Subject: Steered X-band antenna for our patrol aircraft

We are a start-up that fits satellite links to light patrol aircraft. We need a low-profile X-band antenna that points itself about two axes, under a radome on the roof. The first aircraft are waiting, so the first units must reach their crews soon. After that we expect 40 a year.

It receives at 7.25 to 7.75 GHz while it sends 10 W at 7.9 to 8.4 GHz. The two use opposite circular polarisations, which we must be able to swap by command. We need 23 dBi each way.

The beam turns without end in azimuth, at up to 120 degrees a second, and from -5 to 90 degrees in elevation, at 60. It must find and hold a geostationary satellite with its own sensors, and keep tracking under 1 g sideways. It must survive 6 g downwards on landing, though it needn't track then.

The radome leaves 270 mm above the mounting face and a turning circle of 760 mm. The limit on mass is 20 kg. It works from -55 to +70 C, with condensation.

The aircraft's adapter has eight M6 bolts from below on a 150 mm circle, the first 22.5 degrees off forward, and a 6 mm pin 80 mm forward of the centre. Its middle is open for the cables. The cabin unit gives 28 V DC at 90 W, with short peaks to 5.5 A, and RS-422 commands. Its radio has one coaxial line each way.

Ground crew must be able to stop both axes by hand, lock the antenna for transport, hoist it level, and change the control electronics on the aircraft.

The maker is a precision machine shop. It can't have moulds or dies ready for the first units, and two fitters do all the assembly and tuning.

The designer's answer:

**A flat aperture under a low roof**

Height settles the aperture. Over a turning stage about 50 mm high, a round dish under a 270 mm roof is 220 mm across at most. At 7.25 GHz and 60 % efficiency that gives 0.6 x (pi x 220 / 41.4)^2 = 167, or 22.2 dBi, which is short of 23. A wide, low slot array uses the room better, so I take a panel of 450 x 200 x 60 mm.

One full aperture for both directions would gain 3 dB, but every slot would then have to carry both bands and both polarisations. I split the panel instead: the upper half has one circular sense and the lower half the other. A half's guides cover 432 x 94 mm, and 4 pi x 0.432 x 0.094 / 0.0414^2 = 298, or 24.7 dBi before losses. That leaves 1.7 dB for the feed, the polariser and the mismatch. A coaxial transfer switch on the panel's back crosses the halves over, so both senses swap together. Circular polarisation also spares me a third, skew axis.

The array is three 6061 plates, pinned and brazed: a 30 mm feed plate, a 6 mm guide plate and a 1 mm slot plate. The slots stand 27 x 23.5 mm apart. At 8.4 GHz the wavelength is 35.7 mm, so the wider pitch is 0.76 of it and there is no grating lobe. In front lie three etched meander sheets, 6 mm apart on foam, whose lines lean opposite ways over the two halves.

**Where the panel pivots**

With the elevation axis over the middle of the turntable, the panel at zenith has to clear the filters, whose cap stands 144 mm high. The panel's back is 7 mm behind its pivot, so the pivot would be at 151 mm. The panel's front corner sweeps 122 mm round it, which makes 273 mm, before I count anything on the panel's back. That is too high.

I put the pivot 150 mm forward and 116 mm up, between two arms. At zenith the panel's back lies at 109 mm, 5.4 mm over the control box. The highest point of the sweep is about 239 mm. The widest is the panel's lower front corner: sqrt((150 + 104)^2 + 225^2) = 339 mm, a circle of about 680 mm.

The price is balance. I estimate 14.5 kg turning, with its centre 50 mm ahead of the azimuth axis, so 1 g sideways asks for 14.5 x 9.81 x 0.05 = 7.1 N m. That already counts a stainless trim plate at the rear, which takes back a little of the panel's pull.

**Azimuth: torque, and steel inside aluminium**

A 26 mm, 30 W brushless gearmotor with a 28:1 head drives a 17-tooth pinion round a fixed 255-tooth ring, 420:1 in all. With losses, 0.026 x 28 x 0.8 x 0.95 x 15 = 8.3 N m rated, and 11.5 N m at the 2 A limit. At 120 degrees a second the motor turns at 20 x 420 = 8,400 rpm. Its rating of 30 W at 0.026 N m means 11,000 rpm.

Two bearings on a post, 40 mm apart, would take five times the height of a single ring bearing and crowd the slip ring. One preloaded four-point bearing, 150 x 166 x 8 mm, leaves the middle open. On landing it carries 14.5 x 58.9 = 850 N and 43 N m of tilt.

An aluminium housing would squeeze that bearing in the cold and let it go in the heat, and an aluminium hub would do the reverse. Both are therefore stainless 420, which grows with it. The turntable and the base stand 0.2 mm clear of them, move 0.09 mm at most, and stay centred by three keys each in radial slots. The ring gear is centred in the same way.

**Elevation**

The same motor and pinion, now with a power-off brake, drive a sector of a 170-tooth wheel. That gives 5.5 N m rated and 7.7 N m peak. The panel group is about 5.6 kg. Even with its centre 25 mm off the axis it needs only 5.6 x 9.81 x 0.025 = 1.4 N m for each g. At 60 degrees a second the motor runs at 2,800 rpm.

Each arm is 14 mm of 7075, pocketed to an 8 mm floor, with a pair of 12 x 21 x 5 mm bearings. The near pair is clamped and the far pair has 0.8 mm of float, so the arms don't fight the panel's length. A landing puts 5.6 x 59 / 2 = 165 N on each arm, 104 mm ahead of its front bolts. In the arm's own plane, a floor 34 mm wide then sees 165 x 104 / (8 x 34^2 / 6) = 11 MPa. The near one also takes the whole 55 N of 1 g sideways. Bent over 121 mm from the front bolts, that floor sees 55 x 121 / (34 x 8^2 / 6) = 18 MPa. 7075-T6 yields at about 500.

Two inductive sensors trip half a degree past the travel, and rubber buffers meet the panel at about one degree. A solid horn stops it at 92 degrees, still 1.4 mm above the boxes.

**Signals across two moving axes**

Endless azimuth needs a 12-way slip ring with a two-channel coaxial rotary joint. Elevation moves only 95 degrees, so free cable loops will do. They are 168, 179 and 206 mm long from clip to clip, where the clips part by 159, 167 and 108 mm at most.

The low-noise amplifier rides on the panel, so the receive loop's loss comes after the gain. I expect 30 dB of isolation from the halves and the switch, and 50 dB from the amplifier's own filter. The 10 W, or +40 dBm, then arrives as 40 - 30 - 50 = -40 dBm. Two ten-pole brass filters on the turntable clean up further.

An inertial unit and a satellite navigation receiver give the antenna its own attitude. One sealed box holds a control board and two drive boards. Its eleven sockets are each coded, so no plug fits another's place. A maintenance switch opens the drives' supply in two places. A bush in the trim plate takes the transport frame's pin and locks azimuth; the brake holds elevation.

**Making forty from solid**

A cast turntable would wait for its pattern, and forty a year don't need one. The deck is milled from 6061 plate, 20 mm thick with pads to 35 mm, and pocketed from below to 6 mm skins. Round pieces are turned, gears hobbed, and most thin sheet pieces laser-cut. The deck and feed plate are too large to tumble, so the mill breaks their edges. Motors, bearings, encoders, sensors, slip ring, switch, amplifier and connectors are bought.

The array is brazed, aged and tapped, then gets its foams and polariser sheets. The boxes and filters are built and set on the bench. The base takes the ring gear, slip ring and hub. The turntable, with its bearing and azimuth drive, is lowered on to it and clamped, then takes the hub cover, boxes and elevation drive. The panel slides into the far arm, and the near arm goes on over its stub. The elevation bracket then slides on its keys to set the mesh. For service the control box lifts off after its plugs and four screws. The sling uses threads in the deck's lugs and in the arms' top edges.

**Against the brief**

- 40 a year and early first units: no mould or die is needed, but the date and the rate aren't shown. Tuning twenty filter screws in each antenna is slow work for two fitters: their hours and the bought parts' lead times must be added up.
- Bands, 23 dBi and reception while sending 10 W: to be tested. The match and the polarisation must be proved on a range.
- Opposite senses, swapped by command: met in layout; their purity is to be tested.
- Endless azimuth, -5 to 90 degrees, 120 and 60 degrees a second: met, if the azimuth gearhead's maker allows 8,400 rpm at its input.
- Own sensors: fitted. Finding the satellite from a standstill isn't shown: one navigation antenna gives no heading there, so the inertial unit's error must be worked out, and a second antenna added if it is too great. Holding the satellite is missed near the zenith, and to be tested elsewhere. With it straight overhead, azimuth may have to swing half a turn. That takes 1.5 s at full speed, and the beam can be off target meanwhile. I would accept this to save a third axis, but before release the buyer must agree to the gap, or to a cross-elevation axis on a new mount: at zenith this panel is only 5.4 mm over the boxes, too near to tilt sideways. The model still has the present mount, with only the azimuth and elevation axes.
- Tracking under 1 g sideways: to be tested, in the cold. Holding alone takes 7.1 of the 8.3 N m rated, and the 1.2 N m left must cover friction and acceleration. If the worst elevation leaves too little, the trim plate must grow.
- 6 g landing: met for the arms; the ring bearing's rating, for 850 N and 43 N m, and the elevation brake's hold, 6 x 1.4 / 280 = 0.03 N m at the motor, are to be tested.
- Height 239 mm and circle 680 mm: met. Mass: 16 to 17 kg by estimate, to be weighed.
- -55 to +70 C and condensation: to be tested. The boxes have gaskets and the base drains; the open gears rely on the radome.
- Adapter: met, by eight M6 threads on 150 mm, the first at 22.5 degrees, and the pin's hole at 80 mm. RS-422 and one coaxial line each way: met, by four ways and two channels of the slip ring.
- 28 V: peaks of 4.9 A, met. Two 30 W motors and about 22 W of other loads make 82 W before conversion losses, so 90 W is to be tested. At the speeds asked for, rated torque takes only 23 + 8 = 31 W at the two shafts, which leaves 37 W for all losses.
- Box change: met. Hand stop: met in elevation, open in azimuth. Transport lock: met in azimuth; in elevation only the brake holds, which is to be tested. Level hoisting: to be tested, with the sling's legs cut to suit the weighed centre of mass. Azimuth has no brake. Without power its motor is closed on resistors, which slow it but don't hold it. How far it coasts must be worked out, or a brake added.

design.py (build123d, millimetres) builds the pieces and their assembly, and ends with product, the parts list, where each made piece names the folder of its shop programs. Its other words: bodies: what moves as one, the first standing still; joins: how the copies of a body hold; joints: a tree, each at 0 in the pose drawn; couples: gears, screws, belts and cables; cables: drawn only; order: each copy with the way it comes from, and how far; show: about six seconds of the product at work; stands: false if it is held, hung or bolted down; mounted: what a wall, door or bench holds; yearly: how many are made in a year; spec: the ratings, loads, sizes and flows of such a product; drives: what moves each axis; tools: tool points with their payload. Part 1 of 4:

FILE: design.py
"""Low-profile X-band satellite antenna: a slot array on an elevation-over-azimuth gimbal."""

from functools import cache
from itertools import accumulate
from math import acos, asin, atan2, copysign, cos, degrees, dist, pi, radians, sin, tan

from build123d import *


# ---------------------------------------------------------------- axes
PIVOT_X, PIVOT_Z = 150, 116  # the elevation axis, from the azimuth axis and the mounting face
ELEVATION = 35
EL_MIN, EL_MAX = -5, 90

# ---------------------------------------------------------------- threads and holes
PITCH = {2: 0.4, 2.5: 0.45, 3: 0.5, 4: 0.7, 5: 0.8, 6: 1}
CLEAR = {2: 2.4, 2.5: 2.9, 3: 3.4, 4: 4.5, 5: 5.5, 6: 6.6}
SMA, SMA_PITCH = 6.35, 0.706  # 1/4-36 UNS
TNC, TNC_PITCH = 11.11, 0.907  # 7/16-28 UNEF
SOCKET, SOCKET_PITCH = 12, 1  # M12 x 1, the rear thread of the circular sockets
COUPLING, COUPLING_PITCH = 10, 0.75  # their plugs' thread
PLUG_LENGTH, SMA_LENGTH, TNC_LENGTH = 30, 17, 32  # from the wall to the cable
LEAD_IN = 0.5
EDGE_ROUND = 0.5  # on the upright corners of the plates that are too large to tumble
NIP = 0.3  # a clamped bearing ring stands so far proud, so that the clamp bears on it alone
FLAT_HEAD = 2.24  # an ISO 10642 countersink, in diameters
SLOT_FLOAT = 1.5  # one dowel of each pair stands in a slot that is so much longer than wide
KEY, KEY_LENGTH, KEY_PROUD = 3, 8, 3  # short dowels that guide a piece by its slots


def polar(r, angle, centre=(0, 0)):
    return centre[0] + r * cos(radians(angle)), centre[1] + r * sin(radians(angle))


def circle_of(count, r, first=0, centre=(0, 0)):
    return [polar(r, first + 360 * k / count, centre) for k in range(count)]


def grid(xs, ys):
    return [(x, y) for y in ys for x in xs]


def both(size, middle=0):
    return middle - size, middle + size


def tight(d):
    """The reamed hole that holds a dowel."""
    return round(d - 0.02, 2)


def slip(d):
    """The reamed hole that goes over it."""
    return round(d + 0.02, 2)


# ---------------------------------------------------------------- gears
MODULE, PRESSURE_ANGLE, BACKLASH = 0.8, 20, 0.04
PINION_TEETH, RING_TEETH, SECTOR_TEETH = 17, 255, 170
GEAR_WIDTH = 8
PINION_WIDTH, PINION_LENGTH, PINION_HUB, PINION_SCREW_Z = 10, 17, 11.5, 13.5
MOTOR_D, MOTOR_PILOT, MOTOR_SHAFT, MOTOR_FLAT = 26, 16, 5, 2
MOTOR_SCREWS = circle_of(3, 10.5, 90)
PINION_REACH = 21  # from the gearhead's face to the pinion's end
GEARHEAD, GEARHEAD_LENGTH = 28, 34  # ratio of both two-stage planetary heads
AZ_MOTOR_LENGTH, EL_MOTOR_LENGTH = 76, 100  # the longer has a brake

# ---------------------------------------------------------------- azimuth stage
RACE_BORE, RACE_OUTSIDE, RACE_WIDTH, RACE_Z = 150, 166, 8, 25  # four-point thin-section bearing
RACE_TOP, RACE_PLAY = RACE_Z + RACE_WIDTH, 0.02  # both rings slip into their seats, and are clamped endwise
HUB_TOP = RACE_TOP - NIP
INNER_LAND, OUTER_LAND = 77.5, 80.5  # radii to which the shoulders bear on its rings
# The seats are steel, like the bearing. From -55 to +70 C the aluminium moves 0.09 in radius against them at most: it stands clear, and centres them by three keys in radial slots.
HUB_BORE_R, HOUSING_R, HOUSING_TOP, THERMAL_PLAY = 64, 91.5, 35, 0.2
INNER_SCREW_R, OUTER_SCREW_R = 69.5, 87.5
HUB_KEYS, HOUSING_KEYS = (22.5, 157.5, 292.5), (85, 175, 310)  # angles
BASE_R, HUB_R, WEB_Z, WEB_TOP = 99, 62, 16, 20
MOUNT_R = 75  # eight M6 bolts come up through the aircraft's adapter
FORWARD_PIN, FORWARD_PIN_D = (80, 0), 6  # the adapter's pin, which lets the base seat one way only
GEAR_Z, GEAR_BORE_R, GEAR_SCREW_R = 8, 86, 93
REGISTER_R, REGISTER_TOP = GEAR_BORE_R - 0.08, 15  # pilots the ring gear on to its dowels
GEAR_SCREWS, GEAR_KEYS = circle_of(8, GEAR_SCREW_R, 22.5), (0, 135, 225)
INNER_CLAMP, OUTER_CLAMP, CLAMP_HEEL = 4, 6, NIP - 0.05  # thicknesses; the heel keeps the inner clamp from dishing, and the outer one's screws end clear of the hub cover
INNER_SCREWS, OUTER_SCREWS = circle_of(8, INNER_SCREW_R), circle_of(8, OUTER_SCREW_R, 17.5)
OUTER_CLAMP_R = 92
SCALE_R, SCALE_BORE_R, SCALE_THICK, SCALE_RIM = 62, 52, 2, 1.5  # magnetic ring of the encoder, on a collar of the base that carries no load
HEAD_ANGLE, HEAD_R, HEAD_GAP = 205, (SCALE_R + SCALE_BORE_R) / 2, 0.4  # its read head; the shim that sets its gap is left out
HEAD_BODY, HEAD_FLANGE, HEAD_EARS = (10, 20, 2.5), 3, grid([0], both(14.5))  # it drops through a window of the hub cover
HEAD_SCREWS = [polar(y, HEAD_ANGLE + 90, polar(HEAD_R, HEAD_ANGLE)) for _, y in HEAD_EARS]
ROTOR_D, ROTOR_TOP, ROTARY_PORT_Z, ROTOR_LEAD_R = 40, 98, 111, 13.5  # slip ring with rotary joint; its leads leave by its top
STATOR_PILOT, STATOR_SCREWS, DRIVE_KEY = 20, circle_of(4, 15.5, 45), 6
BASE_SOCKET, BASE_EARTH = (-34, 0), (34, 0)
DRAINS, DRAIN_D = circle_of(4, 47.5, 45), 8  # at the rim of the base's well, and too wide for a drop to hang in
WEEP_ANGLES, WEEP_WIDTH, WEEP_DEPTH = (90, 180, 270), 8, 3  # grooves that let the water out over the adapter: aft and to both sides

# ---------------------------------------------------------------- deck
DECK_Z, DECK_TOP, PAD_TOP, DECK_SKIN = 23, 43, 58, 6
DECK_Y, LUG_Y, NOTCH_Y, PAD_Y = 232, 238, 112, 100
DECK_REAR, LUG_REAR, PAD_REAR, LUG_FRONT, BEAM_REAR, BEAM_FRONT = -136, -105, -90, -58, -19, 60
NOSE_X, NOSE_Y, NOSE_ROOT_Y = 112, 82, 150
APRON_SLOT = (-109, -181, 80, 9)  # x, y, length, width
LUG_RECESS = (-102, -61, 26, 55, 2.5, 12.5)  # x from, x to, z from, z to, depth, end radius
LUG_HOLES = [(-71, 31), (-71, 50)]  # x, z: threads for the rear legs of the lifting sling
EARTH_SCREW = (-98, -186)
COVER_R, COVER_TOP, COVER_SPIGOT = 92, 48, 2
COVER_SCREWS, COVER_DOWEL = circle_of(6, 86.5, 40), polar(86.5, 25)
COVER_NOTCHES = [(36, 100, 73, 100), (72, 100, -75, -41)]  # let it lift past the drive bracket and the stop bracket
AZ_ANGLE = -53
AZ_MOTOR = polar(MODULE * (RING_TEETH + PINION_TEETH) / 2, AZ_ANGLE)
AZ_FACE_Z = GEAR_Z - 1 + PINION_REACH
CUP_D, CUP_FLANGE_R, CUP_WALL, CUP_PLAY = 32, 23.5, 3, 0.3  # its play in the deck sets the mesh
CUP_SCREWS = circle_of(3, 19.5, 67)

# ---------------------------------------------------------------- arms and pivots
ARM_THICK, ARM_POCKET, ARM_RIB, ARM_BOSS_R = 14, 6, 2.5, 17
ARM_Z, ARM_HEEL_X, ARM_KNEE_X, ARM_HEEL_TOP, ARM_SHOULDER_X = 28, -18, 72, 63, 124
ARM_BOLTS = grid((4, 25, 46), (38, 54))
ARM_DOWELS, ARM_JACKS = [(-8, 42), (55, 42)], [(-12, 35), (-12, 49)]
ARM_FOOT_RIBS, ARM_FOOT_TOP = (15, 36), 60
SLING_X, ARM_EARTH = 80, (116, 84)  # a thread in the top edge for a front leg of the sling, and one in the far arm for the panel's earth strap
ARM_BAYS = (17, 40.5, 64, 87.5, 104)  # where the pockets begin, along the beam from the knee
PIVOT_BORE, PIVOT_OUTSIDE, PIVOT_WIDTH = 12, 21, 5  # bearing 6801
PIVOT_SEAT, PIVOT_LIP_D, FLOAT = 2 * PIVOT_WIDTH - NIP, 18.5, 0.8
CAP_D, CAP_THICK, CAP_RECESS = 21, 2, 2.5
RETAINER_THICK, RETAINER_SCREWS = 2, circle_of(3, 13.8, 90)
ENCODER_ANGLE, ENCODER_HIGH = 130, 12
ENCODER_SCREWS = circle_of(2, 14, ENCODER_ANGLE)
STUB_D, STUB_TIGHT, STUB_HEAD, STUB_HEAD_THICK, STUB_THREAD = 14, 0.04, 18, 2, 8

# ---------------------------------------------------------------- panel: x along it, y up it, z along the beam
PANEL_LENGTH, PANEL_HEIGHT = 450, 200
PANEL_RISE, PANEL_BACK = 10, -7  # its middle and its back, from the elevation axis
FEED_THICK, GUIDE_THICK, SLOT_THICK, DARK_THICK, PALE_THICK, FACE_THICK = 30, 6, 1, 10, 5, 1
GUIDE_Z = FEED_THICK
SLOT_Z = GUIDE_Z + GUIDE_THICK
DARK_Z = SLOT_Z + SLOT_THICK
INNER_FACE_Z = DARK_Z + DARK_THICK
MIDDLE_Z = INNER_FACE_Z + FACE_THICK + PALE_THICK
FACE_Z = MIDDLE_Z + FACE_THICK + PALE_THICK
PANEL_THICK = FACE_Z + FACE_THICK
GUIDES, GUIDE_PITCH, GUIDE_Y = 16, 27, 50  # each half has one circular sense: one sends while the other receives
GUIDE_LENGTH, GUIDE_WIDTH, GUIDE_DEPTH, GUIDE_CORNER = 94, 25.5, 5, 4.5
GUIDE_XS = [(k - (GUIDES - 1) / 2) * GUIDE_PITCH for k in range(GUIDES)]
# Couplers, ridges, slots and the branches' ends go together: they match the array to a VSWR of 1.5 from 7.25 to 8.4 GHz.
SLOT_PITCH, SLOT_LENGTHS, SLOT_WIDTH = 23.5, (23, 21.5, 21.5, 23), 8.5  # on each guide's centre line
RIDGES, RIDGE_HIGH = [(0.75, 16.5, 9.5, 5), (-5, 38, 11, 8)], 3.2  # off the centre line away from the coupler, along from the middle, length, width
COUPLER_LENGTH, COUPLER_WIDTH = 25.5, 2.5
OUTER_MEANDER, MIDDLE_MEANDER = (4, 3.6, 0.4), (8, 6, 1.6)  # period, height and width of the polariser's copper lines
MEANDER_SPACING, MEANDER_LEAN = 12, 45
POLARISER = (PANEL_LENGTH - 2, PANEL_HEIGHT - 2)
WR112_A, WR112_B = 28.5, 12.62  # the ports; the feeds are as deep
FLANGE, FLANGE_THICK, FLANGE_HOLES = 47.6, 5, grid(both(18.72), both(17.17))  # UBR84 (UG-138/U) cover flange
PORT_Y, PORT_STEP = 40, 10.5  # the step in its corner matches each port's bend
FLANGE_SCREWS = [(x, y + port) for port in both(PORT_Y) for x, y in FLANGE_HOLES]
FEED_LEVELS, FEED_END = (7, 20, 33), GUIDE_Y + 3
END_STEP, END_STEP_HIGH = 12.5, 8.5  # each branch runs so much further, over a floor that is so much higher
FEED_RUN, FEED_STEM, FEED_BEND, FEED_CORNER, WEDGE_HALF, WEDGE_HIGH = 8, 10, 10, 3.2, 12, 3.5  # stems, bends and wedges match the tees to a VSWR of 1.15
FEED_WALL, FEED_SKIN, FEED_RIM = 2.5, 2, 11
FEED_LAND = FEED_END + END_STEP + FEED_WALL
BRAZE_PINS = [(-219.5, -95), (219.5, 95)]
CLIP_PITCH, CLIP_END_Y, CLIP_SCREW_Z = 103, 40, (7, 19)
CLIP_XS = [k * CLIP_PITCH for k in range(-2, 3)]
CLIP_WIDTH, CLIP_THICK, CLIP_HOOK, CLIP_START = 8, 1, 6, 1
LUG_WIDTH, LUG_HIGH = 70, 5
END_RECESSES, END_RECESS_DEPTH = ((47, 90), (-90, -50)), 1.5
TAPE_LENGTH, TAPE_WIDTH, TAPE_THICK = 118, 6, 0.5
BRACKET_HALF, BRACKET_THICK, BRACKET_LET_IN, BRACKET_BACK, BRACKET_BORE_DEPTH = 32, 12, 8, -18, 4.2
BRACKET_X = PANEL_LENGTH / 2 - BRACKET_LET_IN
BRACKET_SCREWS, BRACKET_DOWELS, BRACKET_SLOT = grid(both(26), (1, 12)), grid(both(16), [6]), 6.5
ADAPTER_HIGH, ADAPTER_JACK = 32, 20  # WR-112 to SMA
PANEL_LOOPS, PANEL_LOOP_LEAN, PANEL_EARTH = [(-39, -50), (120, -54), (-100, 0)], 35, (209, -PANEL_RISE)  # screws of the cables' clips and of the earth strap

# ---------------------------------------------------------------- elevation drive
EL_ANGLE = 215  # where the pinion meets the sector
EL_MOTOR = polar(MODULE * (SECTOR_TEETH + PINION_TEETH) / 2, EL_ANGLE, (PIVOT_X, PIVOT_Z))
EL_FACE_Y = 80
SECTOR_Y = EL_FACE_Y - PINION_REACH + 1
SECTOR_FIRST, SECTOR_LAST, SECTOR_RIM_R = 55, 108, 38  # the teeth that are kept
SECTOR_ENDS = [360 * k / SECTOR_TEETH for k in (SECTOR_FIRST - 0.5, SECTOR_LAST + 0.5)]
SECTOR_SPAN, SECTOR_SCREWS, SECTOR_DOWELS, SECTOR_SLOT = (-32, 26), grid([-16], (-13, 7)), grid([-16], (-25, 19)), 5.5
MOUNT_WIDTH, MOUNT_HIGH, MOUNT_SPAN, MOUNT_BORE_DEPTH = 32, 16, (SECTOR_SPAN[0], 37), 9
MOUNT_SCREWS, MOUNT_DOWELS = grid([43], both(20)), grid([33], both(20))
LIMIT_TRIP, LIMIT_ADJUST = 0.5, 3  # each sensor is set in its slot to trip so many degrees past the travel
LIMIT_PLACES = [(55, SECTOR_ENDS[0] + EL_MAX + LIMIT_TRIP), (44, SECTOR_ENDS[1] + EL_MIN - LIMIT_TRIP)]  # radius, angle
LIMIT_SENSORS = [polar(r, angle, (PIVOT_X, PIVOT_Z)) for r, angle in LIMIT_PLACES]
SENSOR_GAP, SENSOR_LENGTH, SENSOR_THREAD = 1, 26, (5, 0.5)  # the gap is wider than the far bearings' float, so that a side shock doesn't throw the sector on the sensors
FOOT_THICK = 6
DRIVE_PLATE, DRIVE_FOOT, DRIVE_HEEL, DRIVE_REAR, DRIVE_TOP = 6, 44, 89, 38, 98
DRIVE_SCREWS, DRIVE_KEYS = grid((95, 107), (37, 52)), grid((94, 107), [64])
STOP_Y, STOP_PLATE, STOP_FOOT, STOP_REAR = -44, 12, 12, 74
STOP_SCREWS = grid((96, 106), both((STOP_PLATE + STOP_FOOT) / 2, STOP_Y - STOP_PLATE / 2))
ZENITH_BUFFER, HORIZON_BUFFER = (97, 100), (130.5, 80)  # the panel meets them one degree past its travel
HORN = (81, 87, 106.6)  # x from, x to, z: a solid stop at 92 degrees, where the panel is still 1.4 over the boxes

# ---------------------------------------------------------------- control box: z from its open underside
BOX_AT, BOX_LENGTH, BOX_WIDTH, BOX_HIGH, BOX_CORNER, BOX_EDGE = (-17.5, -163), 147, 124, 42, 10, 2
BOX_FLANGE, BOX_FLANGE_THICK, BOX_FLOOR = 6, 3, 2
BOX_WALL, BOX_SOCKET_WALL = 2.5, 4
GASKET, GASKET_FITTED = 2, 1.6  # under each lid
LID_STOP, BOX_STOP, STOP_PLAY = 4, 5.4, 0.6  # metal pads round the screws, which set the gasket's squeeze
BOX_Z = PAD_TOP + BOX_FLOOR + GASKET_FITTED
FLOOR_Z = PAD_TOP - BOX_Z
BOX_POSTS = grid(both(65.5), both(28))
FLOOR_SCREWS = grid([(k - 2) * 22 for k in range(5)], both((BOX_WIDTH + BOX_FLANGE) / 2))
BOX_RIM_SCREWS, BOX_EAR, BOX_EAR_WIDTH = [(-60, -65.2), (58, -65.2), (-63, 65.2)], (78, 36), 12  # four screws hold the box from above
BOX_SCREWS = [*BOX_RIM_SCREWS, BOX_EAR]
BOX_SOCKETS = grid([(k - 2.5) * 21 for k in range(6)], [30.5]) + grid([(k - 2) * 21 for k in range(5)], [13])  # x, z
SOCKET_WAYS = {  # in that order; each has its own coding, 30 degrees on from the last, so that a plug fits no other
    "Navigation": 4, "Inertial": 4, "Stop": 2, "Slip ring": 8, "Converter": 4, "Polarisation": 4,
    "Azimuth encoder": 6, "Elevation encoder": 6, "Limit": 4, "Elevation motor": 10, "Azimuth motor": 10}
BOARD_THICK, BOARD_Z, BOARD_INSET, BOSS_D = 1.6, 34.5, 4, 6  # the boards hang from the ceiling
CONTROL_BOARD, CONTROL_AT = (116, 64), (0, -26)
DRIVE_BOARD, DRIVE_ATS = (56, 40), grid(both(29.5), [27.5])
CONTROL_HEADERS = {
    "elevation drive": (-36, -25), "supply": (-15, -25), "switch": (7.5, -25), "converter": (19.5, -25), "azimuth drive": (36, -25),
    "navigation": (-42, 26.5), "inertial": (-29, 26.5), "azimuth encoder": (-12, 26.5), "elevation encoder": (12, 26.5), "limits": (29, 26.5), "polarisation": (42, 26.5)}
DRIVE_HEADERS = {"control": (0, 12), "motor": (0, -11.5)}

# ---------------------------------------------------------------- RF parts
FILTER_AT, FILTER_ANGLE, FILTER_SPACING = (-47, 27), -37, 30
FILTERS = [polar(r, FILTER_ANGLE, FILTER_AT) for r in both(FILTER_SPACING / 2)]  # transmit, receive
FILTER_D, FILTER_HIGH = 26, 74
FILTER_BORE, FILTER_SPIGOT_D, FILTER_SPIGOT, FILTER_PORT_Z, FILTER_FLAT = 7, 24.4, 3, 6, 11.5
FILTER_TURN, FILTER_FEET = -90, circle_of(2, 8.5, 135)  # the way that their jacks point, and their two screws
FILTER_SCREWS = [tuple((Pos(at) * Rot(Z=FILTER_TURN) * Pos(foot)).position)[:2] for at in FILTERS for foot in FILTER_FEET]
TUNER_ZS = list(accumulate((FILTER_PORT_Z + 3, 6.4, 7, 7.1, 7.1, 7.2, 7.1, 7.1, 7, 6.4)))  # ten poles, 0.1 dB Chebyshev, 500 MHz wide
TUNER_D, TUNER_LENGTH, TUNER_TIPS = 2.5, 16, (2.9, 3)  # past the bore's axis, as tuned for transmit and for receive
# Each end of a filter is coupled to an external Q of 18 to 20, and is set on the bench: three probes by their jacks' threads and lock nuts, the wire by its trimmer.
PROBE_D, PROBE_BORE, JACK_REAR, NUT_THICK = 1.3, 3, 3.5, 2  # 50 ohm in air
PROBE_PAST, PROBE_BACKED = 1, (0.5, 0)  # a side probe reaches so far past the axis, less what its jack is backed out
PROBE_ENDS = [TUNER_ZS[-1] + TUNER_D / 2 + gap - FILTER_HIGH for gap in (0.5, 0.4)]  # the wire and the receive pin end so far over the top tuners
JUNCTION_LENGTH, JUNCTION_WIDTH, JUNCTION_HIGH, JUNCTION_LID = 60, 30, 18, 4
JUNCTION_DEPTH, TRANSMIT_PORT = 11, (0, 10.5)
WIRE_D, WIRE_BEND, WIRE_Z, WIRE_TAIL = 2, 3, TRANSMIT_PORT[1], 6
WIRE_LEG, WIRE_RUN = WIRE_Z - PROBE_ENDS[0], FILTER_SPACING / 2 + TRANSMIT_PORT[0]
JUNCTION_CHANNEL, IRIS_D = 1.8 * WIRE_D, 2.3 * WIRE_D  # 50 ohm round the wire: between two walls, and in a bore
SOLDER_CUP, SOLDER_CUP_Y, JUNCTION_WELL, WELL_Y, CUP_BORE = 2.8, 3.5, 5, 4.2, 6.5  # and the same round the transmit jack's solder cup
TNC_REAR, TNC_TAPPED, TNC_NOSE = 4, 5.5, (10, 7.2)  # its nose fills the core hole
TRIMMER_AT, TRIMMER_LENGTH, TRIMMER_GAP = (-7, 0), 10, 1  # over the wire
JUNCTION_Z = COVER_TOP + FILTER_HIGH
JUNCTION_SCREWS, RECEIVE_PORT = grid((-27, -9, 9, 27), both(12)), (FILTER_SPACING / 2, 0)
SWITCH_SIDE, SWITCH_HIGH = 30, 34  # coaxial transfer switch, on the panel's back between the two ports
SWITCH_PORTS, SWITCH_EARS = grid(both(9), both(9)), grid(both(19), [0])
AMPLIFIER_AT, AMPLIFIER_BODY, AMPLIFIER_HOLES = (44, 0), (26, 54, 14), [(8, -13), (-8, 13)]  # beside it, on the sector's mount
CONVERTER_AT, CONVERTER_LENGTH, CONVERTER_WIDTH, CONVERTER_HIGH, CONVERTER_LID = (6, 192), 76, 64, 41, 3
CONVERTER_WALL, CONVERTER_FLOOR, CONVERTER_FLANGE, CONVERTER_FOOT = 7.5, 8, 7, 5
MODULE_HIGH, MODULE_Y, MODULE_SEAT, MODULE_TAPPED = 19, 6, 11.5, 5.4
CONVERTER_ROOM = (CONVERTER_LENGTH - 2 * CONVERTER_WALL, CONVERTER_WIDTH - 2 * CONVERTER_WALL, 7)
CONVERTER_LID_Z, LID_INSET = CONVERTER_HIGH + GASKET_FITTED, 2.75
LID_END_SCREWS, LID_SIDE_SCREWS = grid(both(CONVERTER_LENGTH / 2 - LID_INSET), (-25, 0, 25)), grid(both(12), both(CONVERTER_WIDTH / 2 - LID_INSET))
CONVERTER_LID_SCREWS = LID_END_SCREWS + LID_SIDE_SCREWS
CONVERTER_SCREWS = grid((-14, 29.5), both((CONVERTER_WIDTH + CONVERTER_FLANGE) / 2))
MODULE_SCREWS = grid(both(20), both(13, MODULE_Y))
CONVERTER_JACKS, CONVERTER_SOCKET, JACK_HOLE, JACK_TAIL = grid((-5, 15), [30]), (5, 16), 6.5, 7  # x, z
SEAL_BORE, SEAL_CORD, SEAL_GROOVE = 7, 1, (9.2, 0.8)  # each jack's O-ring, and the recess that squeezes it by a fifth

# ---------------------------------------------------------------- sensors and fittings on the deck
IMU_AT, IMU_SIDE, IMU_HIGH, IMU_FLANGE = (-103, 77), 42, 57, 4
IMU_SCREWS, IMU_DOWELS = grid(both(14), both(26.5)), grid([0], both(26.5))
POST_AT, POST_D, POST_HIGH = (-88, 150), 24, 85
POST_BORE, POST_FOOT = 11, 30
COLLAR_D, COLLAR_HIGH, COLLAR_BORE, COLLAR_Z = 30, 13, 15, DECK_TOP + POST_HIGH
SWITCH_HEAD_R, SWITCH_HEAD_DEPTH, BUTTON_Z, BUTTON_THREAD, BUTTON_BODY = 16, 28, 15, 16, 26
TRIM_REAR, TRIM_FRONT, TRIM_Y, TRIM_THICK, TRIM_EAR = -175, -112, 38, 12, 4
TRIM_SCREWS, SERVICE_SOCKET, BUSH_AT = grid([-124], both(24)), (-188, -6), (-163, -4)
BUSH_D, BUSH_BORE, BUSH_FLANGE = 13, 9, 17  # takes the transport frame's pin, which locks the azimuth
BUSH_GROOVE, BUSH_GROOVE_WIDTH, BUSH_END = 12, 1.4, 2.5  # for a DIN 6799 clip
GNSS_Y, GNSS_WIDTH, GNSS_SCREWS = 26, 30, grid((-168, -148), [26])
GNSS_BOOT, GNSS_BOOT_ANGLE, GNSS_BOOT_LENGTH = (-145, 66), 48, 12
SERVICE_HOLE = (-158, GNSS_Y)
LOOP_REACH, BUNDLE_REACH, LOOP_WALL, LOOP_TAB = 8, 11, 1.5, 1  # cushioned cable clips
COVER_LOOP, DECK_LOOP, PAD_LOOP, BUNDLE_LOOPS, BUNDLE_D = (-69, -4), (-69, 98), (43, 136), [(63, 38), (63, 2)], 12  # their screws
FLEX_LOOPS, FLEX_LEAN, FLEX_STANDOFF, FLEX_D = [(41, 24), (29, 114)], 15, 40, 3  # where the two coaxial cables leave the deck for the panel
LINK_D = 3.6  # semi-rigid coaxial cable, 0.141 inch
POWER_D, POWER_DROP = 3, 23  # the supply's and the motors' wires in the control box, and how far below their plugs they pass under the others
LEAD_LOOP, LEAD_LEAN = (60, -42), 70  # and where the lead of the switch and the amplifier does

# ================================================================ features
UP, DOWN = (Align.CENTER, Align.CENTER, Align.MIN), (Align.CENTER, Align.CENTER, Align.MAX)
X, Y, Z = Vector(1, 0, 0), Vector(0, 1, 0), Vector(0, 0, 1)


def facing(point, way):
    """A place whose z points that way."""
    return Location(Plane(point, x_dir=Y if abs(way.X) > 0.9 else X, z_dir=way))


def on_top(points, z):
    return [Pos(x, y, z) for x, y in points]


def beneath(points, z):
    return [facing((x, y, z), -Z) for x, y in points]


def on_side(points, y, way):
    return [facing((x, y, z), way) for x, z in points]


def shifted(points, by):
    return [(x + by[0], y + by[1]) for x, y in points]


def drilled(places, d, depth):
    with Locations(*places):
        Cylinder(d / 2, depth, align=DOWN, mode=Mode.SUBTRACT)


def tapped(places, d, depth, pitch=None):
    """A blind thread, and its core hole two pitches further."""
    pitch = pitch or PITCH[d]
    drilled(places, d, depth)
    drilled(places, round((d - pitch) * 20) / 20, depth + 2 * pitch)


def chamfered(places, d, size=LEAD_IN):
    with Locations(*places):
        Cone(d / 2, d / 2 + size, size, align=DOWN, mode=Mode.SUBTRACT)


def countersunk(places, d, depth):
    """For an ISO 10642 screw, flush."""
    drilled(places, CLEAR[d], depth)
    chamfered(places, CLEAR[d], (FLAT_HEAD * d - CLEAR[d]) / 2)


def counterbored(places, d, depth, head_depth):
    drilled(places, CLEAR[d], depth)
    drilled(places, 2 * d, head_depth)


def slotted(places, width, depth, play=SLOT_FLOAT):
    """Slots along each place's x."""
    with BuildSketch(mode=Mode.PRIVATE) as slot:
        SlotOverall(width + play, width)
    for place in places:
        extrude(place * slot.sketch, -depth, mode=Mode.SUBTRACT)


def radial(r, angles, z, way=Z):
    """Places on a circle, each with its x pointing outward."""
    return [Rot(Z=angle) * facing((r, 0, z), way) for angle in angles]


def outline(corners, radius=0):
    """A face through corners (x, y), or (x, y, radius) where a corner has a radius of its own."""
    face = Face(Wire.make_polygon([c[:2] for c in corners]))
    for corner in corners:
        if r := corner[2] if len(corner) > 2 else radius:
            face = face.fillet_2d(r, [face.vertices().sort_by_distance(corner[:2])[0]])
    return face if face.normal_at().Z > 0 else -face


def window(x0, x1, y0, y1, radius, mode=Mode.ADD):
    with Locations(((x0 + x1) / 2, (y0 + y1) / 2)):
        RectangleRounded(abs(x1 - x0), abs(y1 - y0), radius, mode=mode)


def square_corners(sketch):
    """The vertices at which its outline turns by more than 60 degrees."""
    ends = [(edge @ t, edge % t) for edge in sketch.edges() for t in (0, 1)]
    ways = lambda vertex: [way for at, way in ends if (at - Vector(vertex)).length < 0.001]
    return [vertex for vertex in sketch.vertices() if abs(Vector.dot(*ways(vertex))) < cos(radians(60))]


def half_section(points):
    """The half section (radius, z) of a round piece."""
    return Plane.XZ * outline(points)


def tip_radius(teeth):
    return MODULE * (teeth / 2 + 1)


def gear_face(teeth):
    """Involute teeth, the first on +x."""
    pitch_r, alpha = MODULE * teeth / 2, radians(PRESSURE_ANGLE)
    base_r, root_r, tip_r = pitch_r * cos(alpha), pitch_r - 1.25 * MODULE, tip_radius(teeth)

    def half(r):
        roll = acos(min(base_r / r, 1))
        return degrees((pi * MODULE / 2 - BACKLASH) / (2 * pitch_r) + tan(alpha) - alpha - tan(roll) + roll)

    low = max(base_r, root_r)
    flank, edges = (low, (low + tip_r) / 2, tip_r), []
    for k in range(teeth):
        mid = 360 * k / teeth
        for side in (-1, 1):
            edges.append(Edge.make_three_point_arc(*[polar(r, mid + side * half(r)) for r in flank]))
            if low > root_r:
                edges.append(Edge.make_line(*[polar(r, mid + side * half(low)) for r in (root_r, low)]))
        edges.append(Edge.make_line(*[polar(tip_r, a) for a in both(half(tip_r), mid)]))
        edges.append(Edge.make_line(polar(root_r, mid + half(low)), polar(root_r, mid + 360 / teeth - half(low))))
    return Face(Wire(edges))


def meshing(contact, wheel_turn, wheel_teeth):
    """The pinion's turn that puts its teeth in the wheel's gaps."""
    return contact + 180 + 180 / PINION_TEETH + (contact - wheel_turn) * wheel_teeth / PINION_TEETH


# ================================================================ azimuth stage
SCALE_SEAT_R, SCALE_TOP = HUB_BORE_R - THERMAL_PLAY, RACE_TOP + SCALE_RIM
BASE_SECTION = [
    (STATOR_PILOT / 2, WEB_Z), (HUB_R, WEB_Z), (HUB_R, LEAD_IN), (HUB_R + LEAD_IN, 0), (BASE_R - LEAD_IN, 0), (BASE_R, LEAD_IN),
    (BASE_R, GEAR_Z), (REGISTER_R, GEAR_Z), (REGISTER_R, REGISTER_TOP - LEAD_IN), (REGISTER_R - LEAD_IN, REGISTER_TOP),
    (INNER_LAND, REGISTER_TOP), (INNER_LAND, WEB_TOP), (SCALE_SEAT_R, WEB_TOP), (SCALE_SEAT_R, SCALE_TOP - LEAD_IN), (SCALE_SEAT_R - LEAD_IN, SCALE_TOP),
    (SCALE_R + 0.1, SCALE_TOP), (SCALE_R + 0.1, RACE_TOP), (SCALE_BORE_R, RACE_TOP), (SCALE_BORE_R, WEB_TOP), (STATOR_PILOT / 2 + LEAD_IN, WEB_TOP), (STATOR_PILOT / 2, WEB_TOP - LEAD_IN)]


def make_base():
    """Its mounting face and the earth screw's seat are left bare, and bond the antenna to the airframe. Condensate leaves its well by the drains and the weep grooves."""
    with BuildPart() as base:
        revolve(half_section(BASE_SECTION), Axis.Z)
        tapped(beneath(circle_of(8, MOUNT_R, 22.5), 0), 6, 10)
        drilled(beneath([FORWARD_PIN], 0), slip(FORWARD_PIN_D), 8)
        drilled(on_top(GEAR_SCREWS, GEAR_Z), 4, GEAR_Z)
        drilled(radial(GEAR_SCREW_R, GEAR_KEYS, GEAR_Z), tight(5), GEAR_Z)
        tapped(on_top(INNER_SCREWS, WEB_TOP), 3, 9.5)
        drilled(radial(INNER_SCREW_R, HUB_KEYS, WEB_TOP), tight(KEY), KEY_LENGTH - KEY_PROUD + 0.5)
        drilled(on_top(STATOR_SCREWS, WEB_TOP), CLEAR[3], WEB_TOP - WEB_Z)
        drilled(on_top([BASE_SOCKET], WEB_TOP), SOCKET, WEB_TOP - WEB_Z)
        drilled(on_top([BASE_EARTH], WEB_TOP), 4, WEB_TOP - WEB_Z)
        drilled(on_top(DRAINS, WEB_TOP), DRAIN_D, WEB_TOP - WEB_Z)
        with Locations(*radial(HUB_R, WEEP_ANGLES, 0)):
            Box(BASE_R, WEEP_WIDTH, WEEP_DEPTH, align=UP, mode=Mode.SUBTRACT)
    return base.part


def hub_section(stock=0):
    """With so much grinding stock on the seat."""
    seat, lead = (RACE_BORE - RACE_PLAY) / 2 + stock, LEAD_IN + stock
    return [(HUB_BORE_R + LEAD_IN, WEB_TOP), (INNER_LAND, WEB_TOP), (INNER_LAND, RACE_Z), (seat, RACE_Z), (seat, HUB_TOP - lead), (seat - lead, HUB_TOP),
            (HUB_BORE_R, HUB_TOP), (HUB_BORE_R, WEB_TOP + LEAD_IN)]


def make_bearing_hub():
    """The steel seat of the bearing's inner ring"""
    with BuildPart() as hub:
        revolve(half_section(hub_section()), Axis.Z)
        drilled(on_top(INNER_SCREWS, HUB_TOP), CLEAR[3], HUB_TOP - WEB_TOP)
        slotted(radial(INNER_SCREW_R, HUB_KEYS, WEB_TOP, -Z), slip(KEY), KEY_PROUD + 0.5)
    return hub.part


def housing_section(stock=0):
    """With so much grinding stock in the seat."""
    seat, lead = (RACE_OUTSIDE + RACE_PLAY) / 2 - stock, LEAD_IN + stock
    return [(seat + lead, DECK_Z), (HOUSING_R, DECK_Z), (HOUSING_R, HOUSING_TOP - LEAD_IN), (HOUSING_R - LEAD_IN, HOUSING_TOP), (OUTER_LAND, HOUSING_TOP),
            (OUTER_LAND, RACE_TOP), (seat, RACE_TOP), (seat, DECK_Z + lead)]


def make_bearing_housing():
    """The steel seat of the bearing's outer ring"""
    with BuildPart() as housing:
        revolve(half_section(housing_section()), Axis.Z)
        drilled(on_top(OUTER_SCREWS, HOUSING_TOP), CLEAR[3], HOUSING_TOP - DECK_Z)
        slotted(radial(OUTER_SCREW_R, HOUSING_KEYS, HOUSING_TOP), slip(KEY), KEY_PROUD + 0.5)
    return housing.part


RING_SECTION = [(GEAR_BORE_R + LEAD_IN, 0), (tip_radius(RING_TEETH), 0), (tip_radius(RING_TEETH), GEAR_WIDTH), (GEAR_BORE_R, GEAR_WIDTH), (GEAR_BORE_R, LEAD_IN)]


def make_ring_gear():
    with BuildPart() as gear:
        extrude(gear_face(RING_TEETH), GEAR_WIDTH, dir=Z)
        drilled([Pos(Z=GEAR_WIDTH)], 2 * GEAR_BORE_R, GEAR_WIDTH)
        chamfered(beneath([(0, 0)], 0), 2 * GEAR_BORE_R)
        countersunk(on_top(GEAR_SCREWS, GEAR_WIDTH), 4, GEAR_WIDTH)
        slotted(radial(GEAR_SCREW_R, GEAR_KEYS, GEAR_WIDTH), slip(5), GEAR_WIDTH)
    return gear.part


INNER_CLAMP_SECTION = [
    (HUB_BORE_R, -CLAMP_HEEL), (HUB_BORE_R + 1.5, -CLAMP_HEEL), (HUB_BORE_R + 3, 0), (INNER_LAND, 0), (INNER_LAND, INNER_CLAMP - LEAD_IN), (INNER_LAND - LEAD_IN, INNER_CLAMP), (HUB_BORE_R, INNER_CLAMP)]


def make_inner_clamp():
    """Its screws clamp the bearing's inner ring and the hub to the base."""
    with BuildPart() as clamp:
        revolve(half_section(INNER_CLAMP_SECTION), Axis.Z)
        countersunk(on_top(INNER_SCREWS, INNER_CLAMP), 3, INNER_CLAMP)
    return clamp.part


OUTER_CLAMP_Z, OUTER_SPIGOT_R = DECK_Z - NIP, RACE_OUTSIDE / 2 - 0.1
OUTER_CLAMP_SECTION = [
    (OUTER_LAND, -OUTER_CLAMP), (OUTER_CLAMP_R - LEAD_IN, -OUTER_CLAMP), (OUTER_CLAMP_R, LEAD_IN - OUTER_CLAMP), (OUTER_CLAMP_R, 0), (OUTER_SPIGOT_R, 0),
    (OUTER_SPIGOT_R, RACE_Z - OUTER_CLAMP_Z - 0.3), (OUTER_SPIGOT_R - 0.3, RACE_Z - OUTER_CLAMP_Z), (OUTER_LAND, RACE_Z - OUTER_CLAMP_Z)]


def make_outer_clamp():
    """Its screws clamp the bearing's outer ring and the housing to the deck."""
    with BuildPart() as clamp:
        revolve(half_section(OUTER_CLAMP_SECTION), Axis.Z)
        countersunk(beneath(OUTER_SCREWS, -OUTER_CLAMP), 3, OUTER_CLAMP)
    return clamp.part


def make_deck():
    """The turntable: two cross beams, the bearing's housing between them, and an apron behind."""
    thick = DECK_TOP - DECK_Z
    half = [(NOSE_X, NOSE_Y, 6), (BEAM_FRONT, NOSE_ROOT_Y, 12), (BEAM_FRONT, DECK_Y), (BEAM_REAR, DECK_Y), (BEAM_REAR, NOTCH_Y, 12), (LUG_FRONT, NOTCH_Y, 12),
            (LUG_FRONT, LUG_Y), (LUG_REAR, LUG_Y), (LUG_REAR - (LUG_Y - DECK_Y), DECK_Y, 9), (DECK_REAR, DECK_Y, 3)]
    with BuildPart() as deck:
        extrude(Pos(Z=DECK_Z) * outline(half + [(x, -y, *r) for x, y, *r in reversed(half)], EDGE_ROUND), thick)
        with BuildSketch(Plane.XY.offset(DECK_TOP)):  # pads for the boxes and the arms
            for s in (-1, 1):
                add(outline([(BEAM_REAR, s * PAD_Y, 3), (BEAM_FRONT, s * PAD_Y, 3), (BEAM_FRONT, s * DECK_Y), (BEAM_REAR, s * DECK_Y)], EDGE_ROUND))
            for inner, outer in ((BOX_FLANGE - PAD_Y, -LUG_Y), (LUG_Y - 28, LUG_Y)):
                add(outline([(PAD_REAR, inner, 3), (LUG_FRONT, inner, 3), (LUG_FRONT, outer), (PAD_REAR, outer)], EDGE_ROUND))
            ear_x, ear_y = shifted([BOX_EAR], BOX_AT)[0]
            window(BEAM_FRONT - 10, ear_x + BOX_EAR_WIDTH / 2, *both(BOX_EAR_WIDTH / 2, ear_y), 1.5)
            fillet([v for v in vertices() if abs(v.X - BEAM_FRONT) < 0.01 and abs(v.Y - ear_y) < BOX_EAR_WIDTH], 4.5)
            with Locations(AZ_MOTOR):
                Circle(CUP_FLANGE_R + 1, mode=Mode.SUBTRACT)
        extrude(amount=PAD_TOP - DECK_TOP)
        with BuildSketch(Plane.XY.offset(DECK_Z)):  # pockets under the front beam
            for s in (-1, 1):
                window(BEAM_REAR + 5, BEAM_FRONT - 5, s * (NOTCH_Y + 6), s * (DECK_Y - 18), 7)
        extrude(amount=PAD_TOP - DECK_SKIN - DECK_Z, mode=Mode.SUBTRACT)
        with BuildSketch(Plane.XY.offset(DECK_Z)):  # pockets under the apron
            for s in (-1, 1):
                window(DECK_REAR + 5, LUG_FRONT - 5, s * NOTCH_Y, s * (DECK_Y - 10), 7)
            window(DECK_REAR + 5, -OUTER_CLAMP_R - 5, 5 - NOTCH_Y, -TRIM_Y + 4, 7)
        extrude(amount=thick - DECK_SKIN, mode=Mode.SUBTRACT)
        x, y, length, width = APRON_SLOT
        with BuildSketch(Plane.XY.offset(DECK_Z)):
            with Locations((x, y)):
                SlotOverall(length, width, rotation=90)
        extrude(amount=thick, mode=Mode.SUBTRACT)
        x0, x1, z0, z1, depth, r = LUG_RECESS
        run_out = (r * r - (r - depth) ** 2) ** 0.5
        with BuildSketch(Plane.XY.offset(z0)):
            with Locations(*grid([(x0 + x1) / 2], both(LUG_Y - depth + r))):
                SlotCenterToCenter(x1 - x0 - 2 * run_out, 2 * r)
        extrude(amount=z1 - z0, mode=Mode.SUBTRACT)

        axis_top, axis_bottom, motor = [Pos(Z=DECK_TOP)], beneath([(0, 0)], DECK_Z), on_top([AZ_MOTOR], DECK_TOP)
        drilled(axis_top, 2 * OUTER_LAND, thick)
        chamfered(axis_top, 2 * OUTER_LAND)
        drilled(axis_bottom, 2 * (HOUSING_R + THERMAL_PLAY), HOUSING_TOP - DECK_Z)
        drilled(on_top(OUTER_SCREWS + COVER_SCREWS, DECK_TOP), 3, DECK_TOP - HOUSING_TOP)
        drilled(radial(OUTER_SCREW_R, HOUSING_KEYS, HOUSING_TOP, -Z), tight(KEY), KEY_LENGTH - KEY_PROUD + 0.5)
        drilled(motor, CUP_D, thick)
        chamfered(motor, CUP_D)
        tapped(on_top(shifted(CUP_SCREWS, AZ_MOTOR) + shifted(IMU_SCREWS, IMU_AT) + [DECK_LOOP], DECK_TOP), 3, 8)
        drilled(on_top([COVER_DOWEL] + DRIVE_KEYS + shifted(IMU_DOWELS, IMU_AT), DECK_TOP), tight(3), 6)
        tapped(on_top(DRIVE_SCREWS + STOP_SCREWS, DECK_TOP), 4, 10)
        tapped(on_top(TRIM_SCREWS, DECK_TOP), 5, 12)
        drilled(on_top([EARTH_SCREW], DECK_TOP), 4, DECK_SKIN)
        drilled(on_top([POST_AT], DECK_TOP), CLEAR[6], DECK_SKIN)
        drilled(on_top(shifted(CONVERTER_SCREWS[:2], CONVERTER_AT) + [PAD_LOOP], PAD_TOP), 3, DECK_SKIN)
        tapped(on_top(shifted(CONVERTER_SCREWS[2:], CONVERTER_AT) + shifted(BOX_SCREWS, BOX_AT) + FLEX_LOOPS[1:], PAD_TOP), 3, 7)
        for s in (-1, 1):
            tapped(on_side(ARM_BOLTS, s * DECK_Y, s * Y), 4, 11)
            drilled(on_side(ARM_DOWELS, s * DECK_Y, s * Y), tight(4), 9)
            tapped(on_side(LUG_HOLES, s * (LUG_Y - depth), s * Y), 4, 8)
    return deck.part


def make_hub_cover():
    """Closes the bearing's housing, drives the slip ring, and carries the filters and the read head."""
    thick = COVER_TOP - DECK_TOP
    with BuildPart() as cover:
        with BuildSketch():
            Circle(COVER_R)
            with Locations(AZ_MOTOR):
                Circle(CUP_FLANGE_R + 1, mode=Mode.SUBTRACT)
            Circle(ROTOR_D / 2 + 1, mode=Mode.SUBTRACT)
            window(0, ROTOR_D / 2 + 9, -DRIVE_KEY / 2, DRIVE_KEY / 2, 2.5, mode=Mode.SUBTRACT)
            for notch in COVER_NOTCHES:
                window(*notch, 3, mode=Mode.SUBTRACT)
            with Locations(polar(HEAD_R, HEAD_ANGLE)):
                RectangleRounded(HEAD_BODY[0] + 0.2, HEAD_BODY[1] + 0.2, HEAD_BODY[2], rotation=HEAD_ANGLE, mode=Mode.SUBTRACT)
        extrude(amount=thick)
        with BuildSketch():
            Circle(OUTER_LAND - 0.05)
            Circle(OUTER_LAND - 4, mode=Mode.SUBTRACT)
        extrude(amount=-COVER_SPIGOT)
        drilled(on_top(COVER_SCREWS, thick), CLEAR[3], thick)
        drilled(on_top([COVER_DOWEL], thick), slip(3), thick)
        drilled(on_top(FILTER_SCREWS, thick), CLEAR[3], thick)
        drilled(on_top([COVER_LOOP, FLEX_LOOPS[0], LEAD_LOOP, *BUNDLE_LOOPS], thick), 3, thick)
        drilled(on_top(HEAD_SCREWS, thick), 2.5, thick)
    return cover.part


CUP_DEPTH, CUP_R = DECK_TOP - AZ_FACE_Z, (CUP_D - CUP_PLAY) / 2
CUP_SECTION = [
    (MOTOR_PILOT / 2, -CUP_WALL), (CUP_R - LEAD_IN, -CUP_WALL), (CUP_R, LEAD_IN - CUP_WALL), (CUP_R, CUP_DEPTH), (CUP_FLANGE_R, CUP_DEPTH),
    (CUP_FLANGE_R, CUP_DEPTH + CUP_WALL), (MOTOR_D / 2 + 1, CUP_DEPTH + CUP_WALL), (MOTOR_D / 2 + 0.5, CUP_DEPTH + CUP_WALL - LEAD_IN), (MOTOR_D / 2 + 0.5, 0), (MOTOR_PILOT / 2, 0)]


def make_motor_cup():
    with BuildPart() as cup:
        revolve(half_section(CUP_SECTION), Axis.Z)
        drilled(on_top(MOTOR_SCREWS, 0), CLEAR[2.5], CUP_WALL)
        drilled(on_top(CUP_SCREWS, CUP_DEPTH + CUP_WALL), CLEAR[3], CUP_WALL)
    return cup.part


PINION_SECTION = [
    (MOTOR_SHAFT / 2, 0), (tip_radius(PINION_TEETH), 0), (tip_radius(PINION_TEETH), PINION_WIDTH), (PINION_HUB / 2, PINION_WIDTH),
    (PINION_HUB / 2, PINION_LENGTH), (MOTOR_SHAFT / 2 + 0.3, PINION_LENGTH), (MOTOR_SHAFT / 2, PINION_LENGTH - 0.3)]


def make_pinion():
    with BuildPart() as pinion:
        extrude(gear_face(PINION_TEETH), PINION_WIDTH, dir=Z)
        Cylinder(PINION_HUB / 2, PINION_LENGTH, align=UP)
        drilled([Pos(Z=PINION_LENGTH)], MOTOR_SHAFT, PINION_LENGTH)
        chamfered([Pos(Z=PINION_LENGTH)], MOTOR_SHAFT, 0.3)
        drilled([facing((PINION_HUB / 2, 0, PINION_SCREW_Z), X)], 3, PINION_HUB / 2)
    return pinion.part


# ================================================================ arms and pivots
PIVOT = (PIVOT_X, PIVOT_Z)
KNEE = (ARM_KNEE_X, ARM_Z)
BEAM_ANGLE = degrees(atan2(PIVOT_Z - ARM_Z, PIVOT_X - ARM_KNEE_X) - asin(ARM_BOSS_R / dist(PIVOT, KNEE)))


def on_beam(along, across):
    """A point of the arm's rising beam, from the knee."""
    return polar(across, BEAM_ANGLE + 90, polar(along, BEAM_ANGLE, KNEE))


BELOW_BOSS, ABOVE_BOSS = (polar(ARM_BOSS_R, angle, PIVOT) for angle in both(90, BEAM_ANGLE))
SHOULDER = polar((ARM_SHOULDER_X - ABOVE_BOSS[0]) / cos(radians(BEAM_ANGLE)), BEAM_ANGLE, ABOVE_BOSS)
ARM_SLOPE = (SHOULDER[1] - ARM_HEEL_TOP) / (ARM_SHOULDER_X - ARM_HEEL_X)
SLING_WAY = Vector(-ARM_SLOPE, 1, 0).normalized()

def arm_body(seat_depth):
    """An arm with its inner face on z = 0: a foot, a rising beam with a gusset, and the pivot's boss."""
    under_top = lambda x, rib=ARM_RIB: (x, ARM_HEEL_TOP - rib + ARM_SLOPE * (x - ARM_HEEL_X))
    rim, row = ARM_Z + ARM_RIB, 25
    with BuildPart() as arm:
        with BuildSketch():
            add(outline([(ARM_HEEL_X, ARM_Z, 1.5), (*KNEE, 2), BELOW_BOSS, ABOVE_BOSS, (*SHOULDER, 12), (ARM_HEEL_X, ARM_HEEL_TOP, 4)]))
            with Locations(PIVOT):
                Circle(ARM_BOSS_R)
        extrude(amount=ARM_THICK)
        with BuildSketch(Plane.XY.offset(ARM_THICK)):
            first, second = ARM_FOOT_RIBS
            window(ARM_HEEL_X + ARM_RIB, first - 1, rim, ARM_FOOT_TOP, 2.5)
            window(first + 1, second - 1, rim, ARM_FOOT_TOP, 2.5)
            foot_end = ARM_BAYS[0] - ARM_RIB
            add(outline([(second + 1, rim), (ARM_KNEE_X - 1, rim), on_beam(foot_end, ARM_RIB), (62.5, ARM_FOOT_TOP), (second + 1, ARM_FOOT_TOP)], 2.5))
            for k, (start, end) in enumerate(zip(ARM_BAYS, ARM_BAYS[1:])):
                end, across = end - ARM_RIB, (row, row, row + 3, 2 * ARM_BOSS_R - 4)[k]
                add(outline([on_beam(start, ARM_RIB), on_beam(end, ARM_RIB), on_beam(end, across), on_beam(start, across)], 2.5))
            add(outline([(-6, ARM_FOOT_TOP + 2), (60, ARM_FOOT_TOP + 2), under_top(52)], 2.5))
            add(outline([under_top(55), on_beam(15.5, row + ARM_RIB), on_beam(46, row + ARM_RIB), under_top(80)], 2.5))
            add(outline([under_top(83), on_beam(48.5, row + ARM_RIB + 3), on_beam(88, row + ARM_RIB + 3)], 2.5))
        extrude(amount=-ARM_POCKET, mode=Mode.SUBTRACT)
        floor = ARM_THICK - ARM_POCKET
        drilled(on_top(ARM_BOLTS, floor), CLEAR[4], floor)
        drilled(on_top(ARM_DOWELS[:1], floor), slip(4), floor)
        slotted(on_top(ARM_DOWELS[1:], floor), slip(4), floor)
        tapped([Location(Plane((*under_top(SLING_X, 0), floor / 2), z_dir=SLING_WAY))], 4, 9)
        drilled(on_top(ARM_JACKS, floor), 3, floor)
        drilled(on_top([PIVOT], ARM_THICK), PIVOT_LIP_D, ARM_THICK)
        drilled(on_top([PIVOT], ARM_THICK), CAP_D + 1, CAP_RECESS)
        drilled(beneath([PIVOT], 0), PIVOT_OUTSIDE, seat_depth)
        chamfered(beneath([PIVOT], 0), PIVOT_OUTSIDE, 0.3)
    return arm.part


def make_near_arm():
    """Holds the panel along its axis."""
    with BuildPart() as arm:
        add(arm_body(PIVOT_SEAT))
        tapped(beneath(shifted(RETAINER_SCREWS, PIVOT), 0), 2, 5)
    return arm.part


def make_far_arm():
    """Lets its bearings float, and carries the encoder"""
    with BuildPart() as arm:
        add(mirror(arm_body(PIVOT_SEAT + FLOAT), Plane.XY, mode=Mode.PRIVATE))
        tapped(beneath(shifted(ENCODER_SCREWS, PIVOT), -ARM_THICK), 2.5, 6)
        drilled(on_top([ARM_EARTH], 0), 4, ARM_THICK)
    return arm.part


def make_retainer():
    with BuildPart() as retainer:
        Cylinder(ARM_BOSS_R, RETAINER_THICK, align=UP)
        drilled([Pos(Z=RETAINER_THICK)], PIVOT_LIP_D, RETAINER_THICK)
        countersunk(on_top(RETAINER_SCREWS, RETAINER_THICK), 2, RETAINER_THICK)
    return retainer.part


STUB_SHOULDER = DECK_Y - NIP - BRACKET_X
STUB_LENGTH = STUB_SHOULDER + PIVOT_SEAT


def stub_section(stock=0):
    """With so much grinding stock on both seats."""
    press, journal = (STUB_D + STUB_TIGHT) / 2 + stock, PIVOT_BORE / 2 + stock
    return [(0, 0.1), (STUB_HEAD / 2, 0.1), (STUB_HEAD / 2, STUB_HEAD_THICK), (press, STUB_HEAD_THICK), (press, STUB_SHOULDER - 0.3 - stock), (press - 0.3 - stock, STUB_SHOULDER),
            (journal, STUB_SHOULDER), (journal, STUB_LENGTH - LEAD_IN - stock), (journal - LEAD_IN - stock, STUB_LENGTH), (0, STUB_LENGTH)]


def make_stub_shaft():
    """Pressed through the end bracket up to its head, which is trapped there by the array."""
    with BuildPart() as stub:
        revolve(half_section(stub_section()), Axis.Z)
        tapped([Pos(Z=STUB_LENGTH)], 4, STUB_THREAD)
    return stub.part


CAP_HIGH = ARM_THICK - PIVOT_SEAT
CAP_SECTION = [
    (CLEAR[4] / 2, 0), (STUB_D / 2, 0), (STUB_D / 2, CAP_HIGH - CAP_THICK), (CAP_D / 2, CAP_HIGH - CAP_THICK), (CAP_D / 2, CAP_HIGH - LEAD_IN),
    (CAP_D / 2 - LEAD_IN, CAP_HIGH), (CLEAR[4] / 2, CAP_HIGH)]


def make_pivot_cap():
    """Clamps the inner rings of a bearing pair."""
    with BuildPart() as cap:
        revolve(half_section(CAP_SECTION), Axis.Z)
        countersunk([Pos(Z=CAP_HIGH)], 4, CAP_HIGH)
    return cap.part


def make_end_bracket():
    front = PANEL_BACK + FEED_THICK - 0.5
    with BuildPart() as bracket:
        extrude(outline([(-BRACKET_HALF, front, 1.5), (-BRACKET_HALF, BRACKET_BACK, 8), (BRACKET_HALF, BRACKET_BACK, 8), (BRACKET_HALF, front, 1.5)]), BRACKET_THICK)
        drilled([Pos(Z=BRACKET_THICK)], STUB_D, BRACKET_THICK)
        drilled(beneath([(0, 0)], 0), STUB_HEAD + 1, STUB_HEAD_THICK)
        chamfered(beneath([(0, 0)], STUB_HEAD_THICK), STUB_D)
        counterbored(on_top(BRACKET_SCREWS, BRACKET_THICK), 4, BRACKET_THICK, BRACKET_BORE_DEPTH)
        drilled(on_top(BRACKET_DOWELS[:1], BRACKET_THICK), slip(3), BRACKET_THICK)
        drilled(on_top(BRACKET_DOWELS[1:], BRACKET_THICK), 2.5, BRACKET_THICK)
        slotted(beneath(BRACKET_DOWELS[1:], 0), slip(3), BRACKET_SLOT)
    return bracket.part


# ================================================================ panel
def panel_ends():
    """The places of the end brackets on the array: x down the panel at the first and up it at the second, y along the beam, z outward."""
    return [Location(Plane((s * BRACKET_X, -PANEL_RISE, -PANEL_BACK), x_dir=s * Y, z_dir=s * X)) for s in (-1, 1)]


def clip_places():
    """Five clips along the top, five along the bottom and one at each end: y along the beam, z outward."""
    feet = [((x, s * PANEL_HEIGHT / 2, 0), s * Y) for s in (1, -1) for x in CLIP_XS] + [((s * PANEL_LENGTH / 2, CLIP_END_Y, 0), s * X) for s in (-1, 1)]
    return [Location(Plane(foot, x_dir=Z.cross(way), z_dir=way)) for foot, way in feet]


def clip_screw_places(lift=0):
    return [place * Pos(0, y, lift) for place in clip_places() for y in CLIP_SCREW_Z]


def wedge(x, y, way):
    """Corners, from left to right, of the wedge that parts the wave in a tee."""
    return [(x - WEDGE_HALF, y, FEED_CORNER), (x, y + way * WEDGE_HIGH, 0.5), (x + WEDGE_HALF, y, FEED_CORNER)]


def feed_forks():
    """The corners of the upper half's seven forks. The feed halves three times, by equal lengths, and each end lies under the wall between two guides."""
    forks, xs, run = [], [0], FEED_RUN / 2
    for k, (level, reach) in enumerate(zip(FEED_LEVELS, (4 * GUIDE_PITCH, 2 * GUIDE_PITCH, GUIDE_PITCH))):
        half, tip = (run, (FEED_END, FEED_CORNER)) if level == FEED_LEVELS[-1] else (FEED_STEM / 2, (FEED_LEVELS[k + 1] - run + 0.2,))
        low, high = both(run, level)
        for x in xs:
            (a, b), (c, e) = (both(half, end) for end in both(reach, x))
            over, under = (wedge(x, high, -1), []) if k else ([], wedge(x, low, 1)[::-1])
            forks.append([(a, low, FEED_BEND), (a, *tip), (b, *tip), (b, high), *over, (c, high), (c, *tip), (e, *tip), (e, low, FEED_BEND), *under])
        xs = [end for x in xs for end in both(reach, x)]
    return forks


def feed_face(s):
    """One half's feed, from its port to its eight branches."""
    end = PORT_Y + WR112_A / 2 - PORT_STEP
    trunk = [(-WR112_B / 2, FEED_LEVELS[0] + 2), (WR112_B / 2, FEED_LEVELS[0] + 2), (WR112_B / 2, end, FEED_CORNER), (-WR112_B / 2, end, FEED_CORNER)]
    with BuildSketch(mode=Mode.PRIVATE) as feed:
        for corners in (trunk, *feed_forks()):
            add(outline([(x, s * y, *r) for x, y, *r in corners]))
    return feed.sketch
